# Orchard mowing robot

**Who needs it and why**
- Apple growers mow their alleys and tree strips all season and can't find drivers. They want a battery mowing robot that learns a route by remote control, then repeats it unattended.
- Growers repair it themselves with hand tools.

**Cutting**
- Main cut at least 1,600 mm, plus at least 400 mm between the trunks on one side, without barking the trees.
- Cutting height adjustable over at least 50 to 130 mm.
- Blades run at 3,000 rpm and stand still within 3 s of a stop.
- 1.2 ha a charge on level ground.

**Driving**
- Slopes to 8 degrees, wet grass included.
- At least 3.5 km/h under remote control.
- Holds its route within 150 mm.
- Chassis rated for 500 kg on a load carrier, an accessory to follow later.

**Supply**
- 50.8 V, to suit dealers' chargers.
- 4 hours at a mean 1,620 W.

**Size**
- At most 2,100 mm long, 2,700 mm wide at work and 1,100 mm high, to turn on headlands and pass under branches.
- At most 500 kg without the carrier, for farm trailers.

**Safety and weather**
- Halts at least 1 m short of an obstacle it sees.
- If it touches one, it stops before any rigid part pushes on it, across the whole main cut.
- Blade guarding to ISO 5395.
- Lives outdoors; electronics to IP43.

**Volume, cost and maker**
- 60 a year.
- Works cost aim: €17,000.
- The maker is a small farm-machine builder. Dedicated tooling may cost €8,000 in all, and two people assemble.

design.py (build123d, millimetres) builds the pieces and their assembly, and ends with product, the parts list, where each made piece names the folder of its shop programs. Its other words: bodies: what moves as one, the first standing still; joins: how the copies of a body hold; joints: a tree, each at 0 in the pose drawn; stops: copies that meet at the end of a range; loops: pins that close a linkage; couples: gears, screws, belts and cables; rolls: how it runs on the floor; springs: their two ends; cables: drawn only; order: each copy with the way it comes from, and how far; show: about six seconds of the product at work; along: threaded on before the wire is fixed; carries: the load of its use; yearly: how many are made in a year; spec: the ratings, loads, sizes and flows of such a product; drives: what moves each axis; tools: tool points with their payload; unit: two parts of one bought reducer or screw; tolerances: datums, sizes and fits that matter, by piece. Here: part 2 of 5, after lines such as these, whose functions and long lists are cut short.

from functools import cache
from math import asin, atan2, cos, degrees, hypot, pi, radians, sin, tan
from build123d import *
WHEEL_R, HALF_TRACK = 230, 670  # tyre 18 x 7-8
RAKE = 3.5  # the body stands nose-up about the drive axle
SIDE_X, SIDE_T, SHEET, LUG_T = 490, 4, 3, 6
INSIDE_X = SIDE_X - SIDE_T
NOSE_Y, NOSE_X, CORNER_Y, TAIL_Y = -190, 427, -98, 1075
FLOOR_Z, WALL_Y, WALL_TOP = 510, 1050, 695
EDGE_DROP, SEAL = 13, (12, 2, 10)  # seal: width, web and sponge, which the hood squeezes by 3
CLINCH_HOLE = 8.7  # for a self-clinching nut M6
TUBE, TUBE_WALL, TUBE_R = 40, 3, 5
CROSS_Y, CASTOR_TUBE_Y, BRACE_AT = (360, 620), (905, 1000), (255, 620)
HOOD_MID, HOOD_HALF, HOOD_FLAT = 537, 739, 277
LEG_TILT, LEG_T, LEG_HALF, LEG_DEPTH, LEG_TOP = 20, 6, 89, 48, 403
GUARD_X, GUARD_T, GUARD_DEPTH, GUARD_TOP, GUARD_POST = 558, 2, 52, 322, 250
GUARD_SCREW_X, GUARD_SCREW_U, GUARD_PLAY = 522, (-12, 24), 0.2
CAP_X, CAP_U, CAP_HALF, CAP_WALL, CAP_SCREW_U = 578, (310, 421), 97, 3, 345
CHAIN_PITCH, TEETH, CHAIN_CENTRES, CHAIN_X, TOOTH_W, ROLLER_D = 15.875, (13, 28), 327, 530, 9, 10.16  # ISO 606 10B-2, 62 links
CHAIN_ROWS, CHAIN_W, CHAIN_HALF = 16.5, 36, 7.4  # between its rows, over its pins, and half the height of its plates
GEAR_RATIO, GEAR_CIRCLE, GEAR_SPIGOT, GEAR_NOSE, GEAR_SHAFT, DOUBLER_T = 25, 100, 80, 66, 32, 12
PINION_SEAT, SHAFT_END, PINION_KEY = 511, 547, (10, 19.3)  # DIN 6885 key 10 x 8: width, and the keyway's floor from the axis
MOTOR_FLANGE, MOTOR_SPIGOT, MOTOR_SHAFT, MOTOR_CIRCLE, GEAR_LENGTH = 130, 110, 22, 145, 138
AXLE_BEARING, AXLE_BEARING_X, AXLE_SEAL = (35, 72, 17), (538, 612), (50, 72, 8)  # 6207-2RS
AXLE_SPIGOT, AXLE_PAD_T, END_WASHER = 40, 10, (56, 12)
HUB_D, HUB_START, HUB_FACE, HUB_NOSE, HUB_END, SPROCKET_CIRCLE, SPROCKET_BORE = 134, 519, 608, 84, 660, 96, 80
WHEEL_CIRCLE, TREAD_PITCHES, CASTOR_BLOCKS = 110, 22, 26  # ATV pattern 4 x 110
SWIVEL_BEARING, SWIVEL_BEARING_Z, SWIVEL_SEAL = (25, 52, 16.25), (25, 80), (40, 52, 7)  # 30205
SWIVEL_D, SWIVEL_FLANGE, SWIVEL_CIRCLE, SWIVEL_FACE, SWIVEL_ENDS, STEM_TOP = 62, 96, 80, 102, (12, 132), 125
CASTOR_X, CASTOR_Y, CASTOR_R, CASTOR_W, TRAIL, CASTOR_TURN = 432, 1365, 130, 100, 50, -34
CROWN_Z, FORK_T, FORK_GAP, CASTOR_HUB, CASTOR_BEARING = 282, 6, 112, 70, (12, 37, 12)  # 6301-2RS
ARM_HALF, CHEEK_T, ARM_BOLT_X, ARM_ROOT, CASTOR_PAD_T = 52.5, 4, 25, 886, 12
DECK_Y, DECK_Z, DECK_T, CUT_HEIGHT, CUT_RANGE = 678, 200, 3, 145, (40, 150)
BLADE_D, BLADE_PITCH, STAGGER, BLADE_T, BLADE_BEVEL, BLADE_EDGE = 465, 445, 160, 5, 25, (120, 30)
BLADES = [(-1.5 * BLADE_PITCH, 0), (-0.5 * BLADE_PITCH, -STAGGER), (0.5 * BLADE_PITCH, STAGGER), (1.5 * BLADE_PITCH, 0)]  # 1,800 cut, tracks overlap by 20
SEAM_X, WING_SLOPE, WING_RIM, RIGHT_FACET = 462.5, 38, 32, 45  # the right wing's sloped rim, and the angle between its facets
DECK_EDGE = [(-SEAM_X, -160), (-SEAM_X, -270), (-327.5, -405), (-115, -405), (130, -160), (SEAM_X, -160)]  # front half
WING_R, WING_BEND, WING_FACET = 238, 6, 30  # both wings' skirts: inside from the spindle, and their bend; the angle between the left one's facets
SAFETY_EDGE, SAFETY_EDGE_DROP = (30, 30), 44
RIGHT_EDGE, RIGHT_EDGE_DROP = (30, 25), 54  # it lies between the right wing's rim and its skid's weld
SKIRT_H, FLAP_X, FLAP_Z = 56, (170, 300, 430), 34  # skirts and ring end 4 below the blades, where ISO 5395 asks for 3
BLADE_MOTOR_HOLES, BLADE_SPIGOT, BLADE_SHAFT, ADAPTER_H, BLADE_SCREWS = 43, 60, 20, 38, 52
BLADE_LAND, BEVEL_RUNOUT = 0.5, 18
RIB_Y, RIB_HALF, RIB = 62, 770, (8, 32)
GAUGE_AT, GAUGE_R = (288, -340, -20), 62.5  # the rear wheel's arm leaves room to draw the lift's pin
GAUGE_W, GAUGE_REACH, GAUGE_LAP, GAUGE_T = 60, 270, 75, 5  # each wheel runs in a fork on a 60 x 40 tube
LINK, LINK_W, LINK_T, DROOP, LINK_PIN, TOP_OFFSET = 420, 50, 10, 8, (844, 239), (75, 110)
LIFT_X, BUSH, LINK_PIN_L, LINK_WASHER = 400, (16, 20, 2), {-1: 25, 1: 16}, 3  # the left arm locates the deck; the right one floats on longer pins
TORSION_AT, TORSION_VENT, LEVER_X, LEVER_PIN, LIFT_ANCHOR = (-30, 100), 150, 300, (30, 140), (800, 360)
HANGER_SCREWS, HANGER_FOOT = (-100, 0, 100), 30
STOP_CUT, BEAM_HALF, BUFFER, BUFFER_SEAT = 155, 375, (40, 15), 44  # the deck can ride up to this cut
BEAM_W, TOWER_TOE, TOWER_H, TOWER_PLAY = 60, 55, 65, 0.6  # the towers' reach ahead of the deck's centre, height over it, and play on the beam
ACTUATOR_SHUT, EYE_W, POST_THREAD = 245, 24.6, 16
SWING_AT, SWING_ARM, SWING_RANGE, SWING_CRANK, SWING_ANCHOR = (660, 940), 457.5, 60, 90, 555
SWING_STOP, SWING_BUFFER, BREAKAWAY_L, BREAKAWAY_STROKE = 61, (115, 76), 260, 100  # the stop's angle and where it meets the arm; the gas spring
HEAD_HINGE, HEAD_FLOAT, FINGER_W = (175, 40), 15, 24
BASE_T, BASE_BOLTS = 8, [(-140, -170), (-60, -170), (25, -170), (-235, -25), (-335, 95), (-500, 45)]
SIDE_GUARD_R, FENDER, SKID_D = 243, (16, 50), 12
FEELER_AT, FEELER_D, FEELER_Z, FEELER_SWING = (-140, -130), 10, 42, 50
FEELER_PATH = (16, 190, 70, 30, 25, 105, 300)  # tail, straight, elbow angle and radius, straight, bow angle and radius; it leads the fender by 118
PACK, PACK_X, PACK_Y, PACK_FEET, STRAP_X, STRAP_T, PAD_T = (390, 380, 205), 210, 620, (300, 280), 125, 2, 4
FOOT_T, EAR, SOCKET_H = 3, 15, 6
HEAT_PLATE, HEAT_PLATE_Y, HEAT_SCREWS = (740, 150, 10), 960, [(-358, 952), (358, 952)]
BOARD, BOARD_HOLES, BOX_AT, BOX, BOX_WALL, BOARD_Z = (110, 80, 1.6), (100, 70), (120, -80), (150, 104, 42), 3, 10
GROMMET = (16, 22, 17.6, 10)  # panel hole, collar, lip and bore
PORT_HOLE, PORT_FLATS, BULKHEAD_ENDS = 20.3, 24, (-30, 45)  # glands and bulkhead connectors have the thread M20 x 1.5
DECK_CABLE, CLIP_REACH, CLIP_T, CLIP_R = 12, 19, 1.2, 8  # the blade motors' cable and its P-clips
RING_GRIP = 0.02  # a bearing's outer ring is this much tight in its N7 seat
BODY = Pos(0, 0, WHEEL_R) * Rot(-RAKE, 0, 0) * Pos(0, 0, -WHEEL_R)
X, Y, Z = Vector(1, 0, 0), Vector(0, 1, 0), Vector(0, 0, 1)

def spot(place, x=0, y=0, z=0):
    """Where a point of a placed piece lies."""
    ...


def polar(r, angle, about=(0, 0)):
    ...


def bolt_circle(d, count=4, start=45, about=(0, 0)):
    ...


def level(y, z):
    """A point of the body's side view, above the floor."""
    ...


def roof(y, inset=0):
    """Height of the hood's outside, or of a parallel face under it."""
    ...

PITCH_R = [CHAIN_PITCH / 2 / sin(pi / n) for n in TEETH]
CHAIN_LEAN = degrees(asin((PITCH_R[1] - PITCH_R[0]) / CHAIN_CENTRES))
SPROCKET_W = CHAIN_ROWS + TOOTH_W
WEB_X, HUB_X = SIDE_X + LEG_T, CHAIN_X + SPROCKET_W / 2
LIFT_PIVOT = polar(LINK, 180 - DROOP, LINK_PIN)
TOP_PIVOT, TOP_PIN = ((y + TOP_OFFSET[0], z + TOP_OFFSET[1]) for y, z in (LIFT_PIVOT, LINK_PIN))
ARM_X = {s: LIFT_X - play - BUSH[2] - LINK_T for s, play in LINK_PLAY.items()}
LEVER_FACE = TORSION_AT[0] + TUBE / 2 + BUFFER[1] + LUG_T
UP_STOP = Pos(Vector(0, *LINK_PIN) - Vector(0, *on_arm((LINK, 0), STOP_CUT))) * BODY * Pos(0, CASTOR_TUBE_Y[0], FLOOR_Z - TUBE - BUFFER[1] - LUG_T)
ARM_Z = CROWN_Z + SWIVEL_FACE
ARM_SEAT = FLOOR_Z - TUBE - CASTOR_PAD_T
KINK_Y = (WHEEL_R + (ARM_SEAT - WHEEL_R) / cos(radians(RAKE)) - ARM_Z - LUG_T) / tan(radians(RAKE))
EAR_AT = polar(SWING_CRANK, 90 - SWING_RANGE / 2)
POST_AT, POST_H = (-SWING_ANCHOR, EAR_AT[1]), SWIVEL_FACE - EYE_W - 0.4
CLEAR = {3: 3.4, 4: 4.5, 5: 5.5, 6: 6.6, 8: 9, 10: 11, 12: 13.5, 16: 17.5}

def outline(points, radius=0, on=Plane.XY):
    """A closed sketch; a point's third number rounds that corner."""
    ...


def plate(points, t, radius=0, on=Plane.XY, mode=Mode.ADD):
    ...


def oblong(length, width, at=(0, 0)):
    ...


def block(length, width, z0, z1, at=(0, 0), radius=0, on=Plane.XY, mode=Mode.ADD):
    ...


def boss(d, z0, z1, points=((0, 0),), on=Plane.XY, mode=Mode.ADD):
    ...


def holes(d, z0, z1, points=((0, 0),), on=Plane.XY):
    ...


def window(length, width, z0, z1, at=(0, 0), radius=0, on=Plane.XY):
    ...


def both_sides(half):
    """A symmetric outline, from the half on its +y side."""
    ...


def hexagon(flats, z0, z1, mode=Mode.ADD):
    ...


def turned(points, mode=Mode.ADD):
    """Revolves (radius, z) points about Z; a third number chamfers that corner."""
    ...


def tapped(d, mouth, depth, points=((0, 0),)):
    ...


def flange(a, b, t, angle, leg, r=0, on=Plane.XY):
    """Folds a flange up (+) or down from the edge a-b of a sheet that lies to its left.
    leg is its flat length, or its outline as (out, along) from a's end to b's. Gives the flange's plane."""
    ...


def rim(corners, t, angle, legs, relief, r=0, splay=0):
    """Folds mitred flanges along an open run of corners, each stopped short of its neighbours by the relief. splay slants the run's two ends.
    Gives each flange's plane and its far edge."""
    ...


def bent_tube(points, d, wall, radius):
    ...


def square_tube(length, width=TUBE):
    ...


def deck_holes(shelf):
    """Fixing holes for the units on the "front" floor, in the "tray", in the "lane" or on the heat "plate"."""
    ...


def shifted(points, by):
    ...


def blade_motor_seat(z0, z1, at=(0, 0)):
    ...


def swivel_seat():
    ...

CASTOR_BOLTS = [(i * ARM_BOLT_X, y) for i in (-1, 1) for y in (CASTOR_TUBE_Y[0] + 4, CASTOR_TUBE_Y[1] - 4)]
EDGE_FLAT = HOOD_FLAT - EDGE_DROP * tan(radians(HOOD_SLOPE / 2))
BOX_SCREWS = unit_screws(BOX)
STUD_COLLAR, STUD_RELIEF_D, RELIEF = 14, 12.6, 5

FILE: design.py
@cache
def make_leg_cap():
    def arch(inset, low):
        half, top = CAP_HALF - inset, CAP_U[1] - inset
        return [(-half, low), (half, low), (half, top, 30 - inset), (-half, top, 30 - inset)]

    back, step = GUARD_X - GUARD_DEPTH + 2, GUARD_X + 5
    with BuildPart() as part:  # it comes off with the wheel on, to oil the chain and feel its slack
        plate(arch(0, CAP_U[0]), step - back, on=Plane.XY.offset(back))
        fillet([e for e in part.edges().group_by(Axis.Z)[-1] if e.center().Y > CAP_U[0] + 1], 4)
        plate(arch(6, CAP_U[0]), CAP_X - step, on=Plane.XY.offset(step))
        fillet([e for e in part.edges().group_by(Axis.Z)[-1] if e.center().Y > CAP_U[0] + 1], 9)
        plate(arch(CAP_WALL, CAP_U[0]), GUARD_X + 1 - back, on=Plane.XY.offset(back), mode=Mode.SUBTRACT)
        plate(arch(10, CAP_U[0] + CAP_WALL), CAP_X - CAP_WALL - 2 - GUARD_X, on=Plane.XY.offset(GUARD_X), mode=Mode.SUBTRACT)
        block(130, CAP_WALL, SIDE_X + 1, back, (0, CAP_U[1] - CAP_WALL / 2))  # tongue that shuts the top
        for s in (-1, 1):
            boss(18, *sorted((s * LEG_HALF, s * (CAP_HALF - 1))), [(CAP_SCREW_U, GUARD_SCREW_X)], Plane.YZ)
        holes(CLEAR[6], -CAP_HALF, CAP_HALF, [(CAP_SCREW_U, GUARD_SCREW_X)], Plane.YZ)
    return part.part


AXLE_END, AXLE_THREAD, HUB_THREADS = AXLE_BEARING_X[1] + AXLE_BEARING[2], 30, (25, 16)


@cache
def make_stub_axle():
    collar, seat, spigot = WEB_X + AXLE_PAD_T, AXLE_BEARING[0] / 2, AXLE_SPIGOT / 2 - 0.1
    seal, shoulder = AXLE_SEAL[0] / 2, AXLE_BEARING_X[0]
    with BuildPart() as part:
        turned([(0, SIDE_X + 1), (spigot, SIDE_X + 1, 1), (spigot, collar), (32, collar, 0.5), (32, collar + 8, 1), (seal, collar + 8), (seal, shoulder, 2), (seat, shoulder), (seat, AXLE_END - 1, 1), (0, AXLE_END - 1)])
        tapped(16, SIDE_X + 1, AXLE_THREAD)
        tapped(16, AXLE_END - 1, -AXLE_THREAD)
    return part.part


@cache
def make_hub():
    bore, collar, (inner, outer) = (AXLE_BEARING[1] - RING_GRIP) / 2, PITCH_R[1] - 9, AXLE_BEARING_X
    pilot = SPROCKET_BORE / 2 - 0.05
    with BuildPart() as part:
        turned([(bore, HUB_START, 1), (pilot, HUB_START, 0.5), (pilot, HUB_X), (collar, HUB_X, 0.5), (collar, HUB_X + 9), (HUB_D / 2, HUB_X + 9, 1), (HUB_D / 2, HUB_FACE, 1), (HUB_NOSE / 2, HUB_FACE), (HUB_NOSE / 2, HUB_END, 1),
                (bore, HUB_END, 1), (bore, outer), (bore - 4, outer), (bore - 4, inner + AXLE_BEARING[2]), (bore, inner + AXLE_BEARING[2])])
        tapped(12, HUB_FACE, -HUB_THREADS[0], bolt_circle(WHEEL_CIRCLE))
        tapped(8, HUB_X, HUB_THREADS[1], bolt_circle(SPROCKET_CIRCLE, 6, 0))
    return part.part


@cache
def make_axle_spacer():
    length = AXLE_BEARING_X[1] - AXLE_BEARING_X[0] - AXLE_BEARING[2]
    with BuildPart() as part:
        turned([(18, 0), (22, 0, 0.5), (22, length, 0.5), (18, length)])
    return part.part


@cache
def make_end_washer():
    with BuildPart() as part:
        boss(END_WASHER[0], 0, END_WASHER[1])
        holes(CLEAR[16], 0, END_WASHER[1])
    return part.part


@cache
def make_pinion_washer():
    with BuildPart() as part:
        boss(GEAR_SHAFT + 12, 0, LUG_T)
        holes(CLEAR[10], 0, LUG_T)
    return part.part


# Swivel cartridge and castors

STEM_NUT_Z = SWIVEL_BEARING_Z[1] + SWIVEL_BEARING[2]
STEM_SEAT_END, STEM_RELIEF_D, FLANGE_T = STEM_NUT_Z - 3, 16.4, 10


@cache
def make_swivel_stem():
    seat, collar, end = SWIVEL_BEARING[0] / 2, SWIVEL_SEAL[0] / 2, STEM_SEAT_END
    with BuildPart() as part:
        turned([(0, -FORK_T), (12.4, -FORK_T, 1), (12.4, 0), (collar, 0, 0.5), (collar, SWIVEL_BEARING_Z[0], 2), (seat, SWIVEL_BEARING_Z[0]), (seat, end, 0.8),
                (STEM_RELIEF_D / 2, end), (STEM_RELIEF_D / 2, end + RELIEF), (10, end + RELIEF), (10, STEM_TOP, 1.6), (0, STEM_TOP)])
    return part.part


@cache
def make_swivel_housing():
    bore, wall, (low, high) = (SWIVEL_BEARING[1] - RING_GRIP) / 2, SWIVEL_D / 2, SWIVEL_ENDS
    lower, upper = SWIVEL_BEARING_Z[0] + SWIVEL_BEARING[2], SWIVEL_BEARING_Z[1]
    with BuildPart() as part:
        turned([(bore, low, 1), (wall, low, 1), (wall, SWIVEL_FACE - FLANGE_T), (SWIVEL_FLANGE / 2, SWIVEL_FACE - FLANGE_T, 0.5), (SWIVEL_FLANGE / 2, SWIVEL_FACE, 0.5), (wall, SWIVEL_FACE), (wall, high, 1),
                (bore, high, 1), (bore, upper), (bore - 3, upper), (bore - 3, lower), (bore, lower)])
        holes(8, SWIVEL_FACE - FLANGE_T, SWIVEL_FACE, bolt_circle(SWIVEL_CIRCLE))
    return part.part


FORK_BEND = 12


@cache
def make_left_fork_half():
    half, drop = FORK_GAP / 2 - FORK_BEND, CROWN_Z - FORK_T - CASTOR_R
    axle = drop - FORK_BEND
    with BuildPart() as part:  # too deep to fold in one piece, so the crown has a weld seam
        block(half, 70, 0, FORK_T, (half / 2, 0))
        flange((half, -35), (half, 35), FORK_T, -90, [(20, 0, 30), (axle + 20, 35 + TRAIL - 22, 14), (axle + 20, 35 + TRAIL + 26, 18), (20, 70, 30)], FORK_BEND)
        holes(25, 0, FORK_T)
        holes(12.4, 0, FORK_GAP, [(TRAIL, -drop)], Plane.YZ)
    return part.part


@cache
def make_right_fork_half():
    half = make_left_fork_half()
    with BuildPart() as part:
        add(half)
        mirror(about=Plane.YZ, mode=Mode.REPLACE)
    return part.part


SPACER_TUBE = (18, 2.5)


@cache
def make_inner_spacer():
    bore, length = SPACER_TUBE[0] / 2 - SPACER_TUBE[1], CASTOR_HUB - 2 * CASTOR_BEARING[2]
    with BuildPart() as part:  # faced square to within 0.05 of the hub's shoulders, so that the axle bolt doesn't load the balls
        turned([(bore, 0), (SPACER_TUBE[0] / 2, 0, 0.3), (SPACER_TUBE[0] / 2, length, 0.3), (bore, length)])
    return part.part


@cache
def make_outer_spacer():
    length = (FORK_GAP - CASTOR_HUB) / 2
    with BuildPart() as part:
        boss(SPACER_TUBE[0], 0, length)
        holes(SPACER_TUBE[0] - 2 * SPACER_TUBE[1], 0, length)
    return part.part


ARM_BEND = 10


@cache
def make_castor_arm():
    kink = KINK_Y - CASTOR_Y + ARM_BEND * tan(radians(RAKE / 2))
    root = (Pos(0, CASTOR_Y, ARM_Z).inverse() * BODY) * Pos(0, 0, ARM_SEAT)
    reach = (KINK_Y - level(ARM_ROOT, ARM_SEAT)[0]) / cos(radians(RAKE))
    with BuildPart() as part:
        plate([(-ARM_HALF, kink), (ARM_HALF, kink), (ARM_HALF, 52, 44), (-ARM_HALF, 52, 44)], LUG_T)
        flange((-ARM_HALF, kink), (ARM_HALF, kink), LUG_T, RAKE, reach, ARM_BEND)
        swivel_seat()
        holes(CLEAR[10], -LUG_T, 0, CASTOR_BOLTS, Plane(root))
    return part.part


@cache
def make_castor_cheek():
    under = ARM_SEAT - LUG_T
    kink = KINK_Y - LUG_T * tan(radians(RAKE / 2))
    with BuildPart() as part:
        plate([level(ARM_ROOT, under), (*level(ARM_ROOT, under - 22), 5), (*level(1040, under - 66), 30), (CASTOR_Y - 110, ARM_Z - 72, 30), (CASTOR_Y + 5, ARM_Z - 22, 10), (CASTOR_Y + 5, ARM_Z), (kink, ARM_Z)], CHEEK_T)
        holes(14, 0, CHEEK_T, [(1150, 350)])  # hanging hole for the coater
    return part.part


# Deck and lift

DECK_OUTLINE = DECK_EDGE + [(-x, -y) for x, y in DECK_EDGE]
HANGER_BOLTS = [(s * (LIFT_X + HANGER_FOOT + 6), y) for s in (-1, 1) for y in HANGER_SCREWS]
BASE_ON_DECK = shifted(BASE_BOLTS, (SWING_AT[0], SWING_AT[1] - DECK_Y))


@cache
def make_deck_plate():
    with BuildPart() as part:
        plate(DECK_OUTLINE, DECK_T)
        for at in BLADES[1:3]:
            blade_motor_seat(0, DECK_T, at)
        holes(CLEAR[8], 0, DECK_T, HANGER_BOLTS + [p for p in BASE_ON_DECK if p[0] < SEAM_X])
    return part.part


WING_ROOT = SEAM_X - BLADES[3][0]  # a wing is built about its motor, with the tip toward +x


def facets(r, first, last, angle=WING_FACET):
    """Corners of a run of a wing's facets, r from its spindle; facet 0 faces outboard."""
    return [polar(r / cos(radians(angle / 2)), (k - 0.5) * angle) for k in range(first, last + 2)]


RIM_OUT, RIM_DROP = polar(WING_RIM, WING_SLOPE, (WING_BEND, WING_BEND))  # from the right wing's flat to its skirt


@cache
def make_right_wing():
    flat, leg = WING_R - RIM_OUT, SKIRT_H - RIM_DROP
    corners = [(WING_ROOT, -flat), *facets(flat, -1, 1, RIGHT_FACET), (WING_ROOT, flat)]
    mitre = WING_BEND * (1 - sin(radians(WING_SLOPE))) * tan(radians(RIGHT_FACET / 2))
    with BuildPart() as part:
        plate(corners, DECK_T)
        folds = rim(corners, DECK_T, -WING_SLOPE, [WING_RIM] * (len(corners) - 1), 0.5, WING_BEND)
        for k, (face, a, b) in enumerate(folds):
            start, end = -mitre * (k > 0), b[1] - a[1] + mitre * (k < len(folds) - 1)
            flange(a, b, DECK_T, WING_SLOPE - 90, [(DECK_T, start), (leg, start), (leg, end), (DECK_T, end)], WING_BEND, face)
        blade_motor_seat(0, DECK_T)
    return part.part


@cache
def make_wing_end():
    root, out, foot = -DECK_EDGE[-1][1], WING_R + DECK_T, -DECK_T - SKIRT_H
    knee = WING_R - RIM_OUT + (WING_BEND + DECK_T) * tan(radians(WING_SLOPE / 2))
    with BuildPart() as part:  # shuts the right wing where it stands out behind the deck's rear skirt
        plate([(root, foot), (out, foot), (out, (knee - out) * tan(radians(WING_SLOPE)), WING_BEND + DECK_T), (knee, 0, WING_BEND + DECK_T), (root, 0)], DECK_T)
    return part.part


@cache
def make_left_wing():
    flat, end, last = WING_R - WING_BEND, WING_ROOT + 5, radians(4 * WING_FACET)
    half = (flat - end * cos(last)) / sin(last)
    corners = [(end, -half), *facets(flat, -3, 3), (end, half)]
    with BuildPart() as part:  # covers its blade; its skirt runs on from the deck's, and is welded at the corners
        plate([(WING_ROOT, -half), *corners, (WING_ROOT, half)], DECK_T)
        rim(corners, DECK_T, -90, [SKIRT_H - WING_BEND] * (len(corners) - 1), 0.5, WING_BEND)
        blade_motor_seat(0, DECK_T)
        holes(CLEAR[8], 0, DECK_T, shifted([p for p in BASE_ON_DECK if p[0] > SEAM_X], (-BLADES[3][0], 0)))
    return part.part


WING_SKID, WING_SKID_BEND = [(*p, 0) for p in facets(WING_R + DECK_T / 2, -2, 2)], 2 * SKID_D
RIGHT_SKID = [(*p, 0) for p in facets(WING_R + DECK_T / 2, -1, 1, RIGHT_FACET)]


@cache
def make_wing_skid():
    with BuildPart() as part:  # under the left wing's skirt; it meets a bank before the blade's screw does
        bent_tube(WING_SKID, SKID_D, 0, WING_SKID_BEND)
    return part.part


@cache
def make_right_wing_skid():
    with BuildPart() as part:  # the same under the right wing's skirt
        bent_tube(RIGHT_SKID, SKID_D, 0, WING_SKID_BEND)
    return part.part


@cache
def make_deck_rib():
    with BuildPart() as part:  # two of them carry the wings and the side cutter across the seams
        plate(both_sides([(0, RIB_HALF), (-10, RIB_HALF, 4), (-RIB[1], RIB_HALF - 180, 40)]), RIB[0])
    return part.part


SKIRT = Pos(0, DECK_EDGE[-1][1] + DECK_T, -DECK_T) * Rot(90, 0, 0)


@cache
def make_deck_skirt():
    runs = [Vector(*a) - Vector(*b) for a, b in zip(DECK_EDGE[-2::-1], DECK_EDGE[::-1])]
    turns = [-degrees(atan2(u.cross(v).Z, u.dot(v))) for u, v in zip(runs, runs[1:])]
    setback = [(2 if angle > 0 else 1) * DECK_T * tan(radians(abs(angle) / 2)) for angle in turns] + [0]
    start = DECK_EDGE[-2][0] + setback[0]
    with BuildPart() as part:
        plate([(start, -SKIRT_H), (SEAM_X, -SKIRT_H), (SEAM_X, 0), (start, 0)], DECK_T)
        face, edge = Plane.XY, ((start, 0), (start, -SKIRT_H))
        for k, angle in enumerate(turns):
            leg = runs[k + 1].length - setback[k] - setback[k + 1]
            face, edge = flange(*edge, DECK_T, -angle, leg, on=face), ((leg, 0), (leg, SKIRT_H))
        holes(CLINCH_HOLE, 0, DECK_T, [(x, -FLAP_Z) for x in FLAP_X])
    return part.part


FLAP_T = 4


@cache
def make_debris_flap():
    with BuildPart() as part:
        block(300, 62, 0, FLAP_T, (FLAP_X[1], -FLAP_Z - 17), 3)
        holes(7, 0, FLAP_T, [(x, -FLAP_Z) for x in FLAP_X])
        for x in (-100, -50, 0, 50, 100):
            window(4, 28, 0, FLAP_T, (FLAP_X[1] + x, -FLAP_Z - 34))
    return part.part


@cache
def make_flap_strip():
    with BuildPart() as part:
        block(296, 22, 0, 2, (FLAP_X[1], -FLAP_Z), 3)
        holes(CLEAR[6], 0, 2, [(x, -FLAP_Z) for x in FLAP_X])
    return part.part


@cache
def make_gauge_arm():
    with BuildPart() as part:  # one wheel may carry the whole deck while a turn drags it sideways
        square_tube(GAUGE_REACH - BEAM_W / 2, GAUGE_W)
    return part.part


@cache
def make_gauge_cheek():
    (y, z), root, top = GAUGE_AT[1:], GAUGE_LAP - GAUGE_REACH, TUBE - TUBE_R
    with BuildPart() as part:
        plate([(root, TUBE_R, 4), (root, top, 4), (-GAUGE_REACH - 15, top, 30), (y - 22, z + 14, 16), (y - 22, z - 22, 16), (y + 22, z - 22, 16), (30 - GAUGE_REACH, TUBE_R, 30)], GAUGE_T)
        holes(16.2, 0, GAUGE_T, [(y, z)])
    return part.part


@cache
def make_deck_hanger():
    half, rise, bend = LINK_PIN[0] - DECK_Y, LINK_PIN[1] - DECK_Z, 10
    foot, top, root = HANGER_SCREWS[-1] + 25, rise + 20 - LUG_T - bend, LUG_T + bend
    with BuildPart() as part:  # a hole at each end, so that it serves either side
        plate([(root, -foot), (HANGER_FOOT + 24, -foot, 6), (HANGER_FOOT + 24, foot, 6), (root, foot)], LUG_T)
        flange((root, foot), (root, -foot), LUG_T, 90, [(4, 0), (4, foot - half - 20, 12), (top, foot - half - 20, 14), (top, foot + half + 20, 14), (4, foot + half + 20, 12), (4, 2 * foot)], bend)
        holes(CLEAR[8], 0, LUG_T, [(HANGER_FOOT + 6, y) for y in HANGER_SCREWS])
        holes(12.2, 0, LUG_T, [(k * half, rise) for k in (-1, 1)], Plane.YZ)
    return part.part


@cache
def make_deck_beam():
    with BuildPart() as part:  # ties the gauge arms and the towers to the hangers' line
        square_tube(2 * BEAM_HALF, BEAM_W)
    return part.part


@cache
def make_deck_tower():
    front, rear = (tuple(spot(UP_STOP, 0, k * BUFFER_SEAT / 2))[1:] for k in (-1, 1))
    toe, top = DECK_Y - TOWER_TOE, DECK_Z + TOWER_H
    with BuildPart() as part:  # two of them straddle the beam, and hold the top link and the up-stop
        plate([(toe, DECK_Z), (rear[0], DECK_Z), rear, front, (front[0] - 30, top, 50), (toe, top, 30)], LUG_T)
        window(BEAM_W + TOWER_PLAY, TUBE, 0, LUG_T, (DECK_Y, DECK_Z + TUBE / 2))
        holes(16.2, 0, LUG_T, [TOP_PIN])
    return part.part


@cache
def make_buffer_seat():
    with BuildPart() as part:
        block(BUFFER_SEAT, BUFFER_SEAT, 0, LUG_T, radius=3)
        holes(8, 0, LUG_T)
    return part.part


def hanger(tubes, pin, bore, foot):
    """A plate that spans two cross tubes under the floor; its foot's corners are measured from its pin."""
    front, rear, low = tubes[0] + TUBE / 2, tubes[1] - TUBE / 2, FLOOR_Z - TUBE + TUBE_R
    with BuildPart() as part:
        plate([level(front, low), level(front, FLOOR_Z), level(rear, FLOOR_Z), level(rear, low), *((pin[0] + y, pin[1] + z, r) for y, z, r in foot)], LUG_T)
        holes(bore, 0, LUG_T, [pin])
    return part.part


@cache
def make_lift_hanger():
    return hanger(CROSS_Y, LIFT_PIVOT, 12.2, [(24, -22, 18), (-24, -22, 18)])


@cache
def make_top_link_lug():
    return hanger(CROSS_Y, TOP_PIVOT, 16.2, [(22, -22, 16), (-22, -22, 16), (-24, 34, 12)])


@cache
def make_anchor_lug():
    return hanger((CROSS_Y[1], CASTOR_TUBE_Y[0]), LIFT_ANCHOR, 10.2, [(22, -18, 14), (-17, -18, 14), (-17, 54, 12)])


@cache
def make_lift_link():
    half, (x, y), round_tube = LINK_W / 2, TORSION_AT, TUBE / 2 + 8
    with BuildPart() as part:
        plate([(-half, -half, 20), (LINK + half, -half, 22), (LINK + half, half, 22), (60, half + 7, 40), (x + round_tube, y + round_tube, 10), (x - round_tube, y + round_tube, 10), (x - round_tube, y - round_tube, 20)], LINK_T)
        holes(BUSH[1], 0, LINK_T, [(0, 0), (LINK, 0)])
    return part.part


@cache
def make_torsion_tube():
    with BuildPart() as part:
        square_tube(ARM_X[-1] + ARM_X[1])
        holes(6, TUBE / 2 - TUBE_WALL, TUBE / 2, [(0, TORSION_VENT)], Plane.XZ)  # vent for welding, underneath so that it drains
    return part.part


@cache
def make_lift_crank():
    x, under = TORSION_AT[0], TORSION_AT[1] - TUBE / 2
    with BuildPart() as part:  # two of them hang from the torsion tube and carry the lever in line with the arms' pivots
        plate([(x - TUBE / 2, under), (-22, -18, 14), (22, -18, 14), (x + TUBE / 2, under)], LUG_T)
        holes(10.2, 0, LUG_T)
    return part.part


@cache
def make_lift_lever():
    x, y = LEVER_PIN
    with BuildPart() as part:  # it only pushes the torsion tube, through a buffer, so the gauge wheels can lift the deck off it
        plate([(-20, -20, 16), (22, -20, 16), (x + 22, y - 20, 20), (x + 18, y + 19, 14), (LEVER_FACE, y + 19, 12), (LEVER_FACE, TORSION_AT[1] - 30), (-20, 16, 16)], LUG_T)
        holes(10.2, 0, LUG_T, [(0, 0), LEVER_PIN])
    return part.part

@cache
def make_blade():
    (start, edge), land = BLADE_EDGE, BLADE_LAND
    tip, width = (BLADE_D**2 / 4 - edge**2) ** 0.5, (BLADE_T - land) / tan(radians(BLADE_BEVEL))
    half = [(30, -30, 20), (45, -19, 20), (start - 14, -19, 6), (start, -edge), (tip, -edge), (tip - 6, 22, 4)]
    with BuildPart() as part:  # turns clockwise, seen from above
        plate([*half, *((-p[0], -p[1], *p[2:]) for p in half)], BLADE_T)
        for s in (-1, 1):
            plate([(-s * y, z) for y, z in ((edge, land), (edge + 1, land), (edge + 1, BLADE_T), (edge - width, BLADE_T))], s * (tip + 20 - start), on=Plane.YZ.offset(s * (start - BEVEL_RUNOUT)), mode=Mode.SUBTRACT)
        holes(CLEAR[10], 0, BLADE_T)
        holes(CLEAR[8], 0, BLADE_T, bolt_circle(BLADE_SCREWS, 2, 0))
    return part.part


BLADE_KEY = (6, 12.8)  # DIN 6885 key 6 x 6: width, and the keyway's floor from the axis
ADAPTER_RIM = 12


@cache
def make_blade_adapter():
    bore = BLADE_SHAFT / 2
    with BuildPart() as part:  # its rim keeps grass from winding round the shaft
        turned([(bore, 0, 0.5), (35, 0, 0.5), (35, ADAPTER_RIM, 1), (19, ADAPTER_RIM), (19, ADAPTER_H, 1), (bore, ADAPTER_H, 0.5)])
        window(BLADE_KEY[1], BLADE_KEY[0], 0, ADAPTER_H, (BLADE_KEY[1] / 2, 0))
        holes(8, 0, ADAPTER_RIM, bolt_circle(BLADE_SCREWS, 2, 0))
    return part.part




@cache
def make_swing_base():
    with BuildPart() as part:
        end = POST_AT[0] - 25
        plate([(-165, -190), (50, -190), (50, 30), (25, 165), (-70, 185), (-130, 115), (end, 115), (end, 25), (-330, 25), (-255, -48), (-165, -48)], BASE_T, 12)
        holes(25, 0, BASE_T)
        holes(16.2, 0, BASE_T, [POST_AT])
        holes(CLEAR[8], 0, BASE_T, BASE_BOLTS)
    return part.part


@cache
def make_actuator_post():
    with BuildPart() as part:
        turned([(0, -6), (8, -6, 0.8), (8, 0), (12, 0, 0.5), (12, POST_H, 1), (0, POST_H)])
        tapped(8, POST_H, -POST_THREAD)
    return part.part


@cache
def make_stop_post():
    with BuildPart() as part:
        half, top = BUFFER_SEAT / 2, SWING_BUFFER[1] + BUFFER_SEAT / 2
        plate([(-half, 0), (half, 0), (half, top, 6), (-half, top, 6)], LUG_T)
        holes(8, 0, LUG_T, [(0, SWING_BUFFER[1])])
    return part.part


@cache
def make_stop_gusset():
    with BuildPart() as part:
        top = SWING_BUFFER[1] - 10
        plate([(0, 0), (50, 0), (50, 8), (8, top), (0, top)], LUG_T)
    return part.part


ARM_CLIP = (150, CLIP_REACH)


@cache
def make_swing_arm():
    (x, y), rise, lean = EAR_AT, SWIVEL_FACE + LUG_T - HEAD_HINGE[1], radians(HEAD_FLOAT)
    down, up = HEAD_HINGE[0] + FINGER_W / 2, HEAD_HINGE[0] - FINGER_W / 2 / cos(lean) - rise * tan(lean)
    wide, root = ARM_HALF + 18, ARM_HALF + 1
    notch = [(up - 22, ARM_HALF), (up - 16, wide), (up, wide), (up, root), (down, root), (down, wide), (down + 18, wide, 5)]  # its ends stop the head's finger
    with BuildPart() as part:
        plate([(-52, ARM_HALF, 20), (x - 44, ARM_HALF, 10), (x - 16, y + 15, 12), (x + 12, y + 15, 12), (x + 40, ARM_HALF, 10), *both_sides(notch), (-52, -ARM_HALF, 20)], LUG_T)
        swivel_seat()
        holes(8, 0, LUG_T, [EAR_AT])
        holes(CLEAR[8], 0, LUG_T, [ARM_CLIP])
    return part.part


@cache
def make_swing_cheek():
    (x, z), top = HEAD_HINGE, SWIVEL_FACE
    with BuildPart() as part:
        plate([(-25, top), (-25, top - 35, 10), (90, top - 55, 30), (x - 20, z - 22, 20), (x + 24, z - 22, 16), (x + 24, top)], CHEEK_T)
        holes(12.2, 0, CHEEK_T, [HEAD_HINGE])
    return part.part


@cache
def make_head_cheek():
    (x, z), half, top, end = HEAD_HINGE, FINGER_W / 2, SWIVEL_FACE + LUG_T + 6, SWING_ARM - 60
    with BuildPart() as part:  # two of them hinge the guard on the arm, so that its skid lifts it over a ridge
        plate([(x - 22, z - 20, 18), (SWING_ARM - SIDE_GUARD_R + 15, -BASE_T), (end, -BASE_T), (end, 6, 5), (x + 70, z, 30), (x + half, z + 32, 15),
               (x + half, top, 3), (x - half, top, 3), (x - half, z + 32, 10), (x - 22, z + 12, 15)], LINK_T)
        holes(BUSH[1], 0, LINK_T, [HEAD_HINGE])
    return part.part


FEELER_SCREWS = [(-32, 0), (32, 0)]


@cache
def make_side_guard():
    with BuildPart() as part:
        boss(2 * SIDE_GUARD_R, 0, DECK_T)
        blade_motor_seat(0, DECK_T)
        holes(CLINCH_HOLE, 0, DECK_T, shifted(FEELER_SCREWS, FEELER_AT))
    return part.part


RING = (SIDE_GUARD_R - 2 - DECK_T, 359.8)  # inside radius and wrap


@cache
def make_guard_ring():
    with BuildPart() as part:
        revolve(outline(oblong(DECK_T, SKIRT_H, (RING[0] + DECK_T / 2, SKIRT_H / 2)), on=Plane.XZ), Axis.Z, RING[1])
    return part.part


SKID_R = RING[0] + DECK_T / 2


@cache
def make_skid():
    with BuildPart() as part:  # a hoop under the ring; it meets the ground before the blade's screw does
        with BuildSketch(Plane.XZ):
            with Locations((SKID_R, 0)):
                Circle(SKID_D / 2)
        revolve(axis=Axis.Z, revolution_arc=RING[1])
    return part.part


@cache
def make_feeler():
    tail, straight, elbow, elbow_r, run, bow, bow_r = FEELER_PATH
    with BuildPart() as part:
        with BuildLine() as path:
            Line((0, tail), (0, -straight))
            knee = JernArc((0, -straight), (0, -1), elbow_r, elbow)
            link = Line(knee @ 1, knee @ 1 + (knee % 1) * run)
            JernArc(link @ 1, link % 1, bow_r, bow)
        with BuildSketch(Plane.XZ.offset(-tail)):
            Circle(FEELER_D / 2)
        sweep(path=path.wire())
    return part.part


# Electrics

STRAP_H = PACK[2] + PAD_T - 1  # the pad is squeezed by a quarter


@cache
def make_pack_strap():
    half, leg = PACK[1] / 2 + 1 - STRAP_T, STRAP_H - 3 * STRAP_T
    with BuildPart() as part:
        block(30, 2 * half, 0, STRAP_T)
        for s in (-1, 1):
            side = flange((s * 15, s * half), (-s * 15, s * half), STRAP_T, -90, leg)
            flange((leg, 0), (leg, 30), STRAP_T, 90, [(29, 0, 5), (29, 30, 5)], on=side)
        holes(CLEAR[6], -STRAP_H, STRAP_T - STRAP_H, [(0, j * (PACK[1] / 2 + 22)) for j in (-1, 1)])
    return part.part


@cache
def make_strap_pad():
    with BuildPart() as part:
        block(30, PACK[1] - 20, 0, PAD_T, radius=3)
    return part.part


@cache
def make_heat_plate():
    with BuildPart() as part:
        block(*HEAT_PLATE[:2], 0, HEAT_PLATE[2], (0, HEAT_PLATE_Y), 6)
        holes(6, 0, HEAT_PLATE[2], deck_holes("plate"))
        holes(CLEAR[6], 0, HEAT_PLATE[2], HEAT_SCREWS)
    return part.part


LID_SCREWS = oblong(BOX[0] - 12, BOX[1] - 12)
BOX_PORTS, PORT_Z, PORT_W, PLUG_INSET = (-33, -11, 11, 33), 35, 12, 8
BOX_LEADS = [(1, 0), (1, 1), (1, 2), (-1, 2), (-1, 3)]  # rear (+1) or front (-1) wall, and place along it
BOX_NOTCHES = [(BOX_PORTS[k], row * (BOX[1] - BOX_WALL) / 2) for row, k in BOX_LEADS]


@cache
def make_board_box():
    length, width, height = BOX
    with BuildPart() as part:
        block(length, width, 0, height, radius=6)
        block(length + 2 * EAR, 24, 0, FOOT_T, radius=5)
        window(length - 2 * BOX_WALL, width - 2 * BOX_WALL, BOX_WALL, height, radius=3)
        boss(10, BOX_WALL, height, LID_SCREWS)
        boss(7, BOX_WALL, BOARD_Z, oblong(*BOARD_HOLES))
        holes(2.3, height - 11, height, LID_SCREWS)
        holes(2.3, 1.5, BOARD_Z, oblong(*BOARD_HOLES))
        holes(CLEAR[6], 0, FOOT_T, BOX_SCREWS)
        for at in BOX_NOTCHES:  # plugged leads are laid in from above
            window(PORT_W, BOX_WALL, 2 * PORT_Z - height, height, at)
    return part.part


@cache
def make_board_lid():
    with BuildPart() as part:
        block(*BOX[:2], 0, 2, radius=6)
        holes(CLEAR[3], 0, 2, LID_SCREWS)
    return part.part


@cache
def make_interface_board():
    with BuildPart() as part:
        block(*BOARD[:2], 0, BOARD[2])
        holes(3.2, 0, BOARD[2], oblong(*BOARD_HOLES))
    return part.part


# Standard parts and bought units


@cache
def cap_screw(d, length):
    head = {4: 7, 5: 8.5, 6: 10, 8: 13, 10: 16, 12: 18, 16: 24}[d]
    with BuildPart() as part:  # ISO 4762
        turned([(0, -length), (d / 2, -length, 0.1 * d), (d / 2, 0), (head / 2, 0), (head / 2, d, 0.1 * d), (0, d)])
        hexagon(0.8 * d, 0.45 * d, d, Mode.SUBTRACT)
    return part.part


@cache
def button_screw(d, length):
    head, height = {4: 7.6, 5: 9.5, 6: 10.5, 8: 14}[d], 0.55 * d
    with BuildPart() as part:  # ISO 7380
        turned([(0, -length), (d / 2, -length, 0.1 * d), (d / 2, 0), (head / 2, 0), (head / 2, 0.2 * height), (0.41 * head, 0.65 * height), (0.25 * head, height), (0, height)])
        hexagon(0.6 * d, 0.3 * height, height, Mode.SUBTRACT)
    return part.part


SHOULDER = {8: (6, 11, 13, 5.5), 10: (8, 13, 16, 7), 16: (12, 18, 24, 11)}  # ISO 7379: thread, its length, head diameter and height


@cache
def shoulder_screw(d, length):
    thread, tail, head, height = SHOULDER[d]
    with BuildPart() as part:
        turned([(0, -length - tail), (thread / 2, -length - tail, 0.6), (thread / 2, -length), (d / 2 - 0.02, -length), (d / 2 - 0.02, 0), (head / 2, 0), (head / 2, height, 0.8), (0, height)])
        hexagon(d / 2, 0.4 * height, height, Mode.SUBTRACT)
    return part.part


@cache
def tapping_screw():
    with BuildPart() as part:
        turned([(0, -9.5), (1.45, -9.5, 0.6), (1.45, 0), (2.8, 0), (2.8, 2.2, 0.8), (0, 2.2)])
    return part.part


@cache
def lock_nut(d):
    flats, body, height = {6: (10, 5.2, 7), 8: (13, 6.8, 9.2), 10: (16, 8.4, 11.4), 12: (18, 10.8, 14.4), 20: (30, 18, 24)}[d]
    with BuildPart() as part:  # ISO 7040
        hexagon(flats, 0, body)
        turned([(0, body), (0.47 * flats, body), (0.4 * flats, height), (0, height)])
        holes(d, 0, height)
    return part.part


@cache
def nut(d, flats, height):
    with BuildPart() as part:
        hexagon(flats, 0, height)
        holes(d, 0, height)
    return part.part


@cache
def make_clinch_nut():
    with BuildPart() as part:
        turned([(3, -0.9), (CLINCH_HOLE / 2, -0.9), (CLINCH_HOLE / 2, 0), (5.5, 0), (5.5, 4), (3, 4)])
    return part.part


@cache
def ring(bore, d, height):
    with BuildPart() as part:
        boss(d, 0, height)
        holes(bore, 0, height)
    return part.part


@cache
def inner_ring(bore, d, width):
    r, mid = bore / 2 + 0.16 * (d - bore), width / 2
    with BuildPart() as part:  # with its raceway
        turned([(bore / 2, 0), (r, 0), (r, mid - 2.05), (r - 1, mid - 2.05), (r - 1, mid + 2.05), (r, mid + 2.05), (r, width), (bore / 2, width)])
    return part.part


@cache
def outer_ring(bore, d, width):
    lip, land, mid = bore / 2 + 0.16 * (d - bore) + 0.05, d / 2 - 0.16 * (d - bore), width / 2
    with BuildPart() as part:  # with its rolling elements and seals
        turned([(d / 2, 0), (d / 2, width), (land, width), (land, width - 0.3), (lip, width - 0.3), (lip, mid + 2), (lip - 1, mid + 2), (lip - 1, mid - 2), (lip, mid - 2), (lip, 0.3), (land, 0.3), (land, 0)])
    return part.part


@cache
def cone(bore, d, width):
    with BuildPart() as part:  # with its rollers; the back face is up
        turned([(bore / 2, 0), (d / 2 - 7, 0), (d / 2 - 2.5, width), (bore / 2, width)])
    return part.part


@cache
def cup(bore, d, width):
    with BuildPart() as part:
        turned([(d / 2 - 6.95, 0), (d / 2, 0), (d / 2, 0.8 * width), (d / 2 - 3.35, 0.8 * width)])
    return part.part


@cache
def lip_seal(bore, d, width):
    with BuildPart() as part:  # DIN 3760
        turned([(d / 2, 0), (d / 2, width), (d / 2 - 1.5, width), (d / 2 - 1.5, 1.5), (bore / 2 + 2.5, 1.5), (bore / 2 + 1.5, width - 1), (bore / 2, width - 2), (bore / 2 + 1, 0)])
    return part.part


@cache
def plug(bore, d, depth, height):
    r = bore / 2
    barbs = [point for z in (-1, -1 - (depth - 1) / 2) for point in ((r, z), (r + 0.7, z), (r + 0.7, z - 1))]
    with BuildPart() as part:
        turned([(0, height), (d / 2, height, height / 2), (d / 2, 0), (r, 0), *barbs, (r - 0.3, -depth), (r - 2.5, -depth), (r - 2.5, 0), (0, 0)])
    return part.part


@cache
def make_grommet():
    hole, collar, lip, bore = (v / 2 for v in GROMMET)
    with BuildPart() as part:
        turned([(bore, -6), (hole - 0.6, -6), (lip, -2), (lip, 0), (hole, 0), (hole, SHEET), (collar, SHEET), (collar, SHEET + 2, 1), (bore, SHEET + 2)])
    return part.part


@cache
def make_cable_gland():
    with BuildPart() as part:
        hexagon(PORT_FLATS, 0, 4)
        turned([(0, -10), (10, -10), (10, 6), (13, 6), (13, 26, 3), (0, 26)])
        holes(6.5, -10, 26)
    return part.part


@cache
def make_bulkhead_connector():
    inside, outside = BULKHEAD_ENDS
    with BuildPart() as part:
        hexagon(PORT_FLATS, 0, 4)
        turned([(0, inside), (9, inside, 1.5), (9, -10), (10, -10), (10, 6), (12, 6, 1), (12, 20, 1), (10.5, 20), (10.5, outside, 2), (0, outside)])
    return part.part


@cache
def make_cable_clip():
    loop = [(CLIP_REACH, CLIP_R)]
    with BuildPart() as part:
        block(CLIP_REACH + 9, 16, 0, CLIP_T, ((CLIP_REACH - 9) / 2 + 1, 0))
        boss(2 * CLIP_R - 0.2, -8, 8, loop, Plane.XZ)
        holes(DECK_CABLE, -8, 8, loop, Plane.XZ)
        holes(8.4, 0, CLIP_T)
    return part.part


def edge_seal(points, t):
    """A D-section sponge on a channel that grips a sheet's edge; the edge runs through the points, in the y-z plane."""
    start, way = Vector(0, *points[0]), Vector(0, *points[1]) - Vector(0, *points[0])
    r, top = SEAL[0] / 2, SEAL[1] + SEAL[2]
    with BuildPart() as part:
        with BuildLine() as path:
            if points[2:]:
                FilletPolyline(*[(0, *p) for p in points], radius=20)
            else:
                Line(start, start + way)
        with BuildSketch(Plane(start, -X, way)) as section:
            Polygon((-r, -8), (r, -8), (r, top), (-r, top), align=None)
            fillet(section.vertices().group_by(Axis.Y)[-1], r - 0.5)
            Polygon(*oblong(t - 0.4, 8, (0, -4)), align=None, mode=Mode.SUBTRACT)
        sweep(section.sketch, path.wire())
    return part.part


@cache
def make_side_seal():
    return edge_seal([(y, roof(y, EDGE_DROP)) for y in (CORNER_Y + 8, HOOD_MID - EDGE_FLAT, HOOD_MID + EDGE_FLAT, TAIL_Y - 8)], SIDE_T)


@cache
def make_rear_seal():
    return edge_seal([(s * (INSIDE_X - 4.5), 0) for s in (-1, 1)], SHEET)


@cache
def make_fender():
    back, (depth, height) = RING[0] + DECK_T, FENDER
    with BuildPart() as part:  # spares the bark
        revolve(outline([(back, -height), (back + depth, -height, 12), (back + depth, 0, 12), (back, 0)], on=Plane.XZ), Axis.Z, RING[1])
    return part.part


def mitred_edge(section, *run):
    """A safety edge on a run of a wing's facets."""
    back, (depth, height) = WING_R + DECK_T, section
    with BuildPart() as part:
        plate(facets(back + depth, *run) + facets(back, *run)[::-1], height)
        fillet([e for e in part.edges().filter_by(Plane.XY) if hypot(e.center().X, e.center().Y) > back + depth - 1], 12)
    return part.part


@cache
def make_safety_edge():
    return mitred_edge(SAFETY_EDGE, -3, -1)  # feels the lane between the bumper's end and the feeler


@cache
def make_right_safety_edge():
    return mitred_edge(RIGHT_EDGE, 1, 2, RIGHT_FACET)  # feels the lane beyond the bumper's right end


@cache
def make_buffer():
    with BuildPart() as part:
        turned([(0, -10), (4, -10, 0.8), (4, 0), (BUFFER[0] / 2, 0), (BUFFER[0] / 2, BUFFER[1], 2), (0, BUFFER[1])])
    return part.part


@cache
def make_bush():
    bore, seat, collar, length = BUSH[0] / 2 + 0.02, BUSH[1] / 2 + 0.02, BUSH[2], BUSH[2] + LINK_T
    with BuildPart() as part:  # r7 in an H7 bore
        turned([(bore, 0), (12, 0), (12, collar), (seat, collar), (seat, length, 0.5), (bore, length)])
    return part.part


def tyre_body(half, mode=Mode.ADD):
    revolve(outline(both_sides(half), on=Plane.XZ), Axis.Z, mode=mode)


RIM_R, RIM_HALF, RIM_LIP = 101.6, 70, 114.5  # 8 x 5.5 inch rim
VALVE = Pos(-90, 0, 9) * Rot(0, 55, 0)


@cache
def make_tyre():
    rows = ([(-13, 3), (11, 3), (22, 24), (0, 27)], [(-30, 33), (-4, 35), (4, 53), (-24, 55)], [(-6, 61), (20, 60), (21, 95), (-4, 95)])
    with BuildPart() as lugs:
        for s in (-1, 1):
            for corners in rows:
                plate([(y + s * 14, s * a) for y, a in corners], 70, on=Plane.YZ.offset(WHEEL_R - 66))
        tyre_body([(160, 80), (178, 80), (206, 58), (222, 31), (WHEEL_R, 8)], Mode.INTERSECT)
    with BuildPart() as part:
        tyre_body([(RIM_R, RIM_HALF), (RIM_LIP + 2, RIM_HALF), (RIM_LIP + 4, 78), (134, 85, 20), (152, 85), (153, 87), (159, 87), (160, 83), (180, 72, 30), (206, 45, 40), (WHEEL_R - 10, 10)])
        add([lugs.part.rotate(Axis.Z, k * 360 / TREAD_PITCHES, transform=True) for k in range(TREAD_PITCHES)])
        tyre_body([(RIM_R - 1, 56), (135, 76, 20), (170, 68, 30), (WHEEL_R - 20, 22, 20)], Mode.SUBTRACT)
    return part.part


@cache
def make_rim():
    disc = HUB_FACE - HALF_TRACK
    skin = [(RIM_LIP, RIM_HALF + 4), (RIM_LIP, RIM_HALF), (RIM_R, RIM_HALF), (RIM_R, 46), (96, 40), (96, 16), (88, 4), (88, -36), (RIM_R, -48), (RIM_R, -RIM_HALF), (RIM_LIP, -RIM_HALF), (RIM_LIP, -RIM_HALF - 4)]
    well = [(RIM_R - 3, -RIM_HALF - 3, 3), (RIM_R - 3, disc), (HUB_NOSE / 2 + 0.2, disc), (HUB_NOSE / 2 + 0.2, disc + 4), (RIM_R - 3, disc + 4), (RIM_R - 3, -49), (85, -37), (85, 5), (93, 17), (93, 41), (RIM_R - 3, 47), (RIM_R - 3, RIM_HALF + 3, 3)]
    with BuildPart() as part:
        turned(skin + well)
        holes(CLEAR[12], disc, disc + 4, bolt_circle(WHEEL_CIRCLE))
        holes(11.3, -12, 12, on=Plane(VALVE))
    return part.part


@cache
def make_valve():
    with BuildPart() as part:  # TR413, in its 11.3 hole
        turned([(0, -5), (5.65, -5), (5.65, 8), (4, 16), (4, 20), (5, 20), (5, 30, 1), (0, 30)])
    return part.part


@cache
def make_castor_tyre():
    ribs = [(CASTOR_R - 3, 28), (CASTOR_R - 7, 27), (CASTOR_R - 6, 24), (CASTOR_R - 2, 24), (CASTOR_R, 11), (CASTOR_R - 4, 11), (CASTOR_R - 4, 7), (CASTOR_R, 7)]
    with BuildPart() as part:
        tyre_body([(60, 38), (80, CASTOR_W / 2, 20), (116, CASTOR_W / 2, 22), *ribs])
        for s in (-1, 1):  # cross grooves part the shoulders into blocks, staggered from side to side
            with PolarLocations(CASTOR_R, CASTOR_BLOCKS, 180 / CASTOR_BLOCKS * (s > 0)):
                with Locations((0, 0, s * 32)):
                    Box(18, 6, 44, mode=Mode.SUBTRACT)
        tyre_body([(59, 28), (82, 42, 15), (110, 40, 16), (CASTOR_R - 11, 12, 10)], Mode.SUBTRACT)
    return part.part


@cache
def make_castor_rim():
    half, seat = CASTOR_HUB / 2, CASTOR_HUB / 2 - CASTOR_BEARING[2]
    bore = (CASTOR_BEARING[1] - RING_GRIP) / 2
    side = [(15.5, seat), (bore, seat), (bore, half), (23, half), (23, 12), (48, 12), (57, 30), (57, 38), (60, 38)]
    with BuildPart() as part:
        turned(both_sides(side))
    return part.part


@cache
def make_gauge_wheel():
    side = [(8.15, GAUGE_W / 2 - 1), (16, GAUGE_W / 2 - 1), (18, 14), (46, 14), (50, 22), (GAUGE_R, 22, 8)]
    with BuildPart() as part:
        turned(both_sides(side))
    return part.part


def sprocket(teeth, pitch_r, first_gap):
    """Two rows of teeth on a drum that the chain's middle plates clear."""
    with BuildSketch() as wheel:
        Circle(pitch_r + 4)
        with PolarLocations(pitch_r, teeth, first_gap):
            Circle(ROLLER_D / 2 + 0.2, mode=Mode.SUBTRACT)
            Polygon((-2.2, -4.8), (5, -7.8), (5, 7.8), (-2.2, 4.8), align=None, mode=Mode.SUBTRACT)
    boss(2 * (pitch_r - 9), HUB_X - SPROCKET_W, HUB_X)
    for z in (HUB_X - SPROCKET_W, HUB_X - TOOTH_W):
        extrude(wheel.sketch.moved(Pos(0, 0, z)), TOOTH_W, dir=Z)


GEAR_FACE = INSIDE_X - DOUBLER_T
GEAR_BACK, PINION_END = GEAR_FACE - GEAR_LENGTH, SHAFT_END + 1


@cache
def make_pinion():
    with BuildPart() as part:
        sprocket(TEETH[0], PITCH_R[0], 90)
        boss(46, PINION_SEAT, PINION_END)
        holes(GEAR_SHAFT, PINION_SEAT, PINION_END)
        window(PINION_KEY[1], PINION_KEY[0], PINION_SEAT, PINION_END, (PINION_KEY[1] / 2, 0))
    return part.part


@cache
def make_chain_wheel():
    with BuildPart() as part:
        sprocket(TEETH[1], PITCH_R[1], -90)
        holes(SPROCKET_BORE, SIDE_X, HUB_X)
        holes(CLEAR[8], SIDE_X, HUB_X, bolt_circle(SPROCKET_CIRCLE, 6, 0))
    return part.part


@cache
def make_chain():
    (small, large), lean = PITCH_R, CHAIN_LEAN
    top = (0, CHAIN_CENTRES)
    low, high = Vector(*polar(large, lean)), Vector(*polar(small, lean, top))
    first, last = radians(lean + 90 - 7 * 360 / TEETH[1]) * large, radians(90 - lean - 3 * 360 / TEETH[0]) * small
    step = (first + (high - low).length + last) / 21
    run = [low + (high - low).normalized() * (k * step - first) for k in range(1, 21)]
    rollers = [polar(large, -90 + k * 360 / TEETH[1]) for k in range(-7, 8)] + [polar(small, 90 + k * 360 / TEETH[0], top) for k in range(-3, 4)] + [(s * p.X, p.Y) for p in run for s in (-1, 1)]
    with BuildSketch() as plates:
        for grow, mode in ((CHAIN_HALF, Mode.ADD), (-CHAIN_HALF, Mode.SUBTRACT)):
            with BuildLine():
                ThreePointArc(polar(large + grow, 180 - lean), (0, -large - grow), polar(large + grow, lean))
                Line(polar(large + grow, lean), polar(small + grow, lean, top))
                ThreePointArc(polar(small + grow, lean, top), polar(small + grow, 90, top), polar(small + grow, 180 - lean, top))
                Line(polar(small + grow, 180 - lean, top), polar(large + grow, 180 - lean))
            make_face(mode=mode)
    with BuildPart() as part:
        rolled, middle = SPROCKET_W / 2 + 0.3, (CHAIN_ROWS - TOOTH_W) / 2 - 0.3
        for low, high in ((-CHAIN_W / 2, -rolled), (-middle, middle), (rolled, CHAIN_W / 2)):
            extrude(plates.sketch.moved(Pos(0, 0, CHAIN_X + low)), high - low, dir=Z)
        boss(ROLLER_D, CHAIN_X - rolled, CHAIN_X + rolled, rollers)
    return part.part


def keyed_shaft(d, z0, z1, key, top):
    boss(d - 0.02, z0, z1)
    block(top, key, z0 + 2, z1 - 2, (top / 2, 0))


@cache
def make_gearbox():
    with BuildPart() as part:
        boss(120, GEAR_BACK, GEAR_FACE)
        block(MOTOR_FLANGE, MOTOR_FLANGE, GEAR_BACK, GEAR_BACK + 24, radius=12)
        boss(GEAR_SPIGOT, GEAR_FACE, INSIDE_X - 2)
        boss(GEAR_NOSE, GEAR_FACE, PINION_SEAT - 3)  # holds the outer bearing close to the pinion
        holes(MOTOR_SPIGOT + 0.1, GEAR_BACK, GEAR_BACK + 5)
        holes(44.1, GEAR_BACK, GEAR_BACK + 50)
        holes(90.1, GEAR_BACK + 50, GEAR_FACE - 30)
        holes(40.1, GEAR_FACE - 30, PINION_SEAT)
        holes(10, GEAR_FACE - 20, GEAR_FACE, bolt_circle(GEAR_CIRCLE))
        holes(8, GEAR_BACK, GEAR_BACK + 18, bolt_circle(MOTOR_CIRCLE))
    return part.part


@cache
def make_gearbox_input():
    with BuildPart() as part:
        turned([(MOTOR_SHAFT / 2, GEAR_BACK + 8), (22, GEAR_BACK + 8), (22, GEAR_BACK + 50), (9, GEAR_BACK + 50), (9, GEAR_BACK + 85), (0, GEAR_BACK + 85), (0, GEAR_BACK + 46), (MOTOR_SHAFT / 2, GEAR_BACK + 46)])
        window(13.8, 6, GEAR_BACK + 8, GEAR_BACK + 46, (6.9, 0))
    return part.part


@cache
def make_gearbox_output():
    with BuildPart() as part:
        boss(90, GEAR_BACK + 50.2, GEAR_FACE - 30.2)
        boss(40, GEAR_FACE - 31, PINION_SEAT)
        keyed_shaft(GEAR_SHAFT, PINION_SEAT, SHAFT_END, PINION_KEY[0], PINION_KEY[1] - 0.3)
        holes(18.4, GEAR_BACK + 50, GEAR_BACK + 85.2)
        holes(10, SHAFT_END - 22, SHAFT_END)
    return part.part


MOTOR_END = GEAR_BACK - 225
ENCODER, ENCODER_SOCKET = (58, 16), 40  # diameter and length; how far its socket stands from the axis


@cache
def make_drive_motor():
    with BuildPart() as part:
        block(MOTOR_FLANGE, MOTOR_FLANGE, GEAR_BACK - 12, GEAR_BACK, radius=12)
        boss(MOTOR_SPIGOT, GEAR_BACK, GEAR_BACK + 4)
        boss(122, MOTOR_END + 45, GEAR_BACK - 12)
        boss(104, MOTOR_END, MOTOR_END + 45)  # brake and Hall sensors
        boss(ENCODER[0], MOTOR_END - ENCODER[1], MOTOR_END)  # safety encoder
        boss(12, -ENCODER_SOCKET, 0, [(0, MOTOR_END - ENCODER[1] / 2)], Plane.XZ)
        block(12, 60, MOTOR_END + 28, MOTOR_END + 34, (0, 78), 2)  # the brake's hand release, for towing
        boss(18, MOTOR_END + 24, MOTOR_END + 38, [(0, 108)])
        block(50, 30, MOTOR_END + 50, MOTOR_END + 110, (0, 66), 4)  # terminal box
        holes(25.1, MOTOR_END + 10, GEAR_BACK + 4)
        holes(71, MOTOR_END + 64.8, GEAR_BACK - 29.8)
        holes(CLEAR[8], GEAR_BACK - 12, GEAR_BACK, bolt_circle(MOTOR_CIRCLE))
    return part.part


@cache
def make_drive_rotor():
    with BuildPart() as part:
        boss(25, MOTOR_END + 12, GEAR_BACK + 8)
        boss(70, MOTOR_END + 65, GEAR_BACK - 30)
        keyed_shaft(MOTOR_SHAFT, GEAR_BACK + 8, GEAR_BACK + 45, 6, 13.5)
    return part.part


def octagon(half, cut):
    return [(s * x, s * y) for s in (1, -1) for x, y in ((half, cut - half), (half, half - cut), (half - cut, half), (cut - half, half))]


ADAPTER_Z = CUT_HEIGHT + BLADE_T - DECK_Z
GLAND_AT = (54, 0, 42)


@cache
def make_blade_motor():
    ties = oblong(60, 60)
    with BuildPart() as part:
        block(104, 104, 0, 8, radius=10)
        plate(octagon(42, 12), 8, 6, Plane.XY.offset(8))
        boss(76, 16, 54)  # stator, between two end shields
        plate(octagon(42, 12), 22, 6, Plane.XY.offset(54))
        chamfer(part.edges().group_by(Axis.Z)[-1], 2)
        boss(5, 16, 54, ties)
        holes(10, 71, 76, ties)
        boss(8.5, 71, 75.5, ties)  # heads of the tie screws
        holes(4, 73, 76, ties)
        boss(20, 35, GLAND_AT[0], [(0, GLAND_AT[2])], Plane.YZ)
        boss(BLADE_SPIGOT, -6, 0)
        holes(25.1, -6, 70)
        holes(51, 9.8, 60.2)
        holes(CLEAR[8], 0, 8, oblong(2 * BLADE_MOTOR_HOLES, 2 * BLADE_MOTOR_HOLES))
    return part.part


@cache
def make_blade_rotor():
    with BuildPart() as part:
        boss(25, ADAPTER_Z + ADAPTER_H, 69)
        boss(50, 10, 60)
        keyed_shaft(BLADE_SHAFT, ADAPTER_Z + 2, ADAPTER_Z + ADAPTER_H, BLADE_KEY[0], BLADE_KEY[1] - 0.3)
        holes(10, ADAPTER_Z, ADAPTER_Z + 24)
    return part.part


def eye(d, bore, width):
    boss(d, -width / 2, width / 2, on=Plane.YZ)
    holes(bore, -width / 2, width / 2, on=Plane.YZ)


@cache
def make_actuator():
    with BuildPart() as part:
        block(20, 20, 0, 26)
        eye(26, 10.05, EYE_W)
        block(44, 96, 26, 62, (0, 26), 21)
        boss(40, 62, ACTUATOR_SHUT - 20)
        boss(42, 62, 175, [(0, 52)])
        holes(22.2, 34, ACTUATOR_SHUT)
    return part.part


@cache
def make_actuator_rod():
    with BuildPart() as part:
        boss(22, 35 - ACTUATOR_SHUT, 0)
        eye(26, 10.05, EYE_W)
    return part.part


@cache
def make_swing_rod():
    with BuildPart() as part:
        boss(22, 35 - ACTUATOR_SHUT, 0)
        holes(8, -14, 0)
    return part.part


BARREL_L = BREAKAWAY_STROKE + 35


@cache
def make_breakaway():
    with BuildPart() as part:
        turned([(0, -10), (4, -10, 0.8), (4, 0), (11, 0, 1), (11, BARREL_L, 1), (5.05, BARREL_L), (5.05, BARREL_L - 16), (9.05, BARREL_L - 16), (9.05, 6), (0, 6)])
    return part.part


@cache
def make_breakaway_rod():
    piston = BARREL_L - 16 - BREAKAWAY_L
    with BuildPart() as part:
        boss(18, piston - 12, piston)
        boss(10, piston, 0)
        eye(26, 10.05, EYE_W)
    return part.part
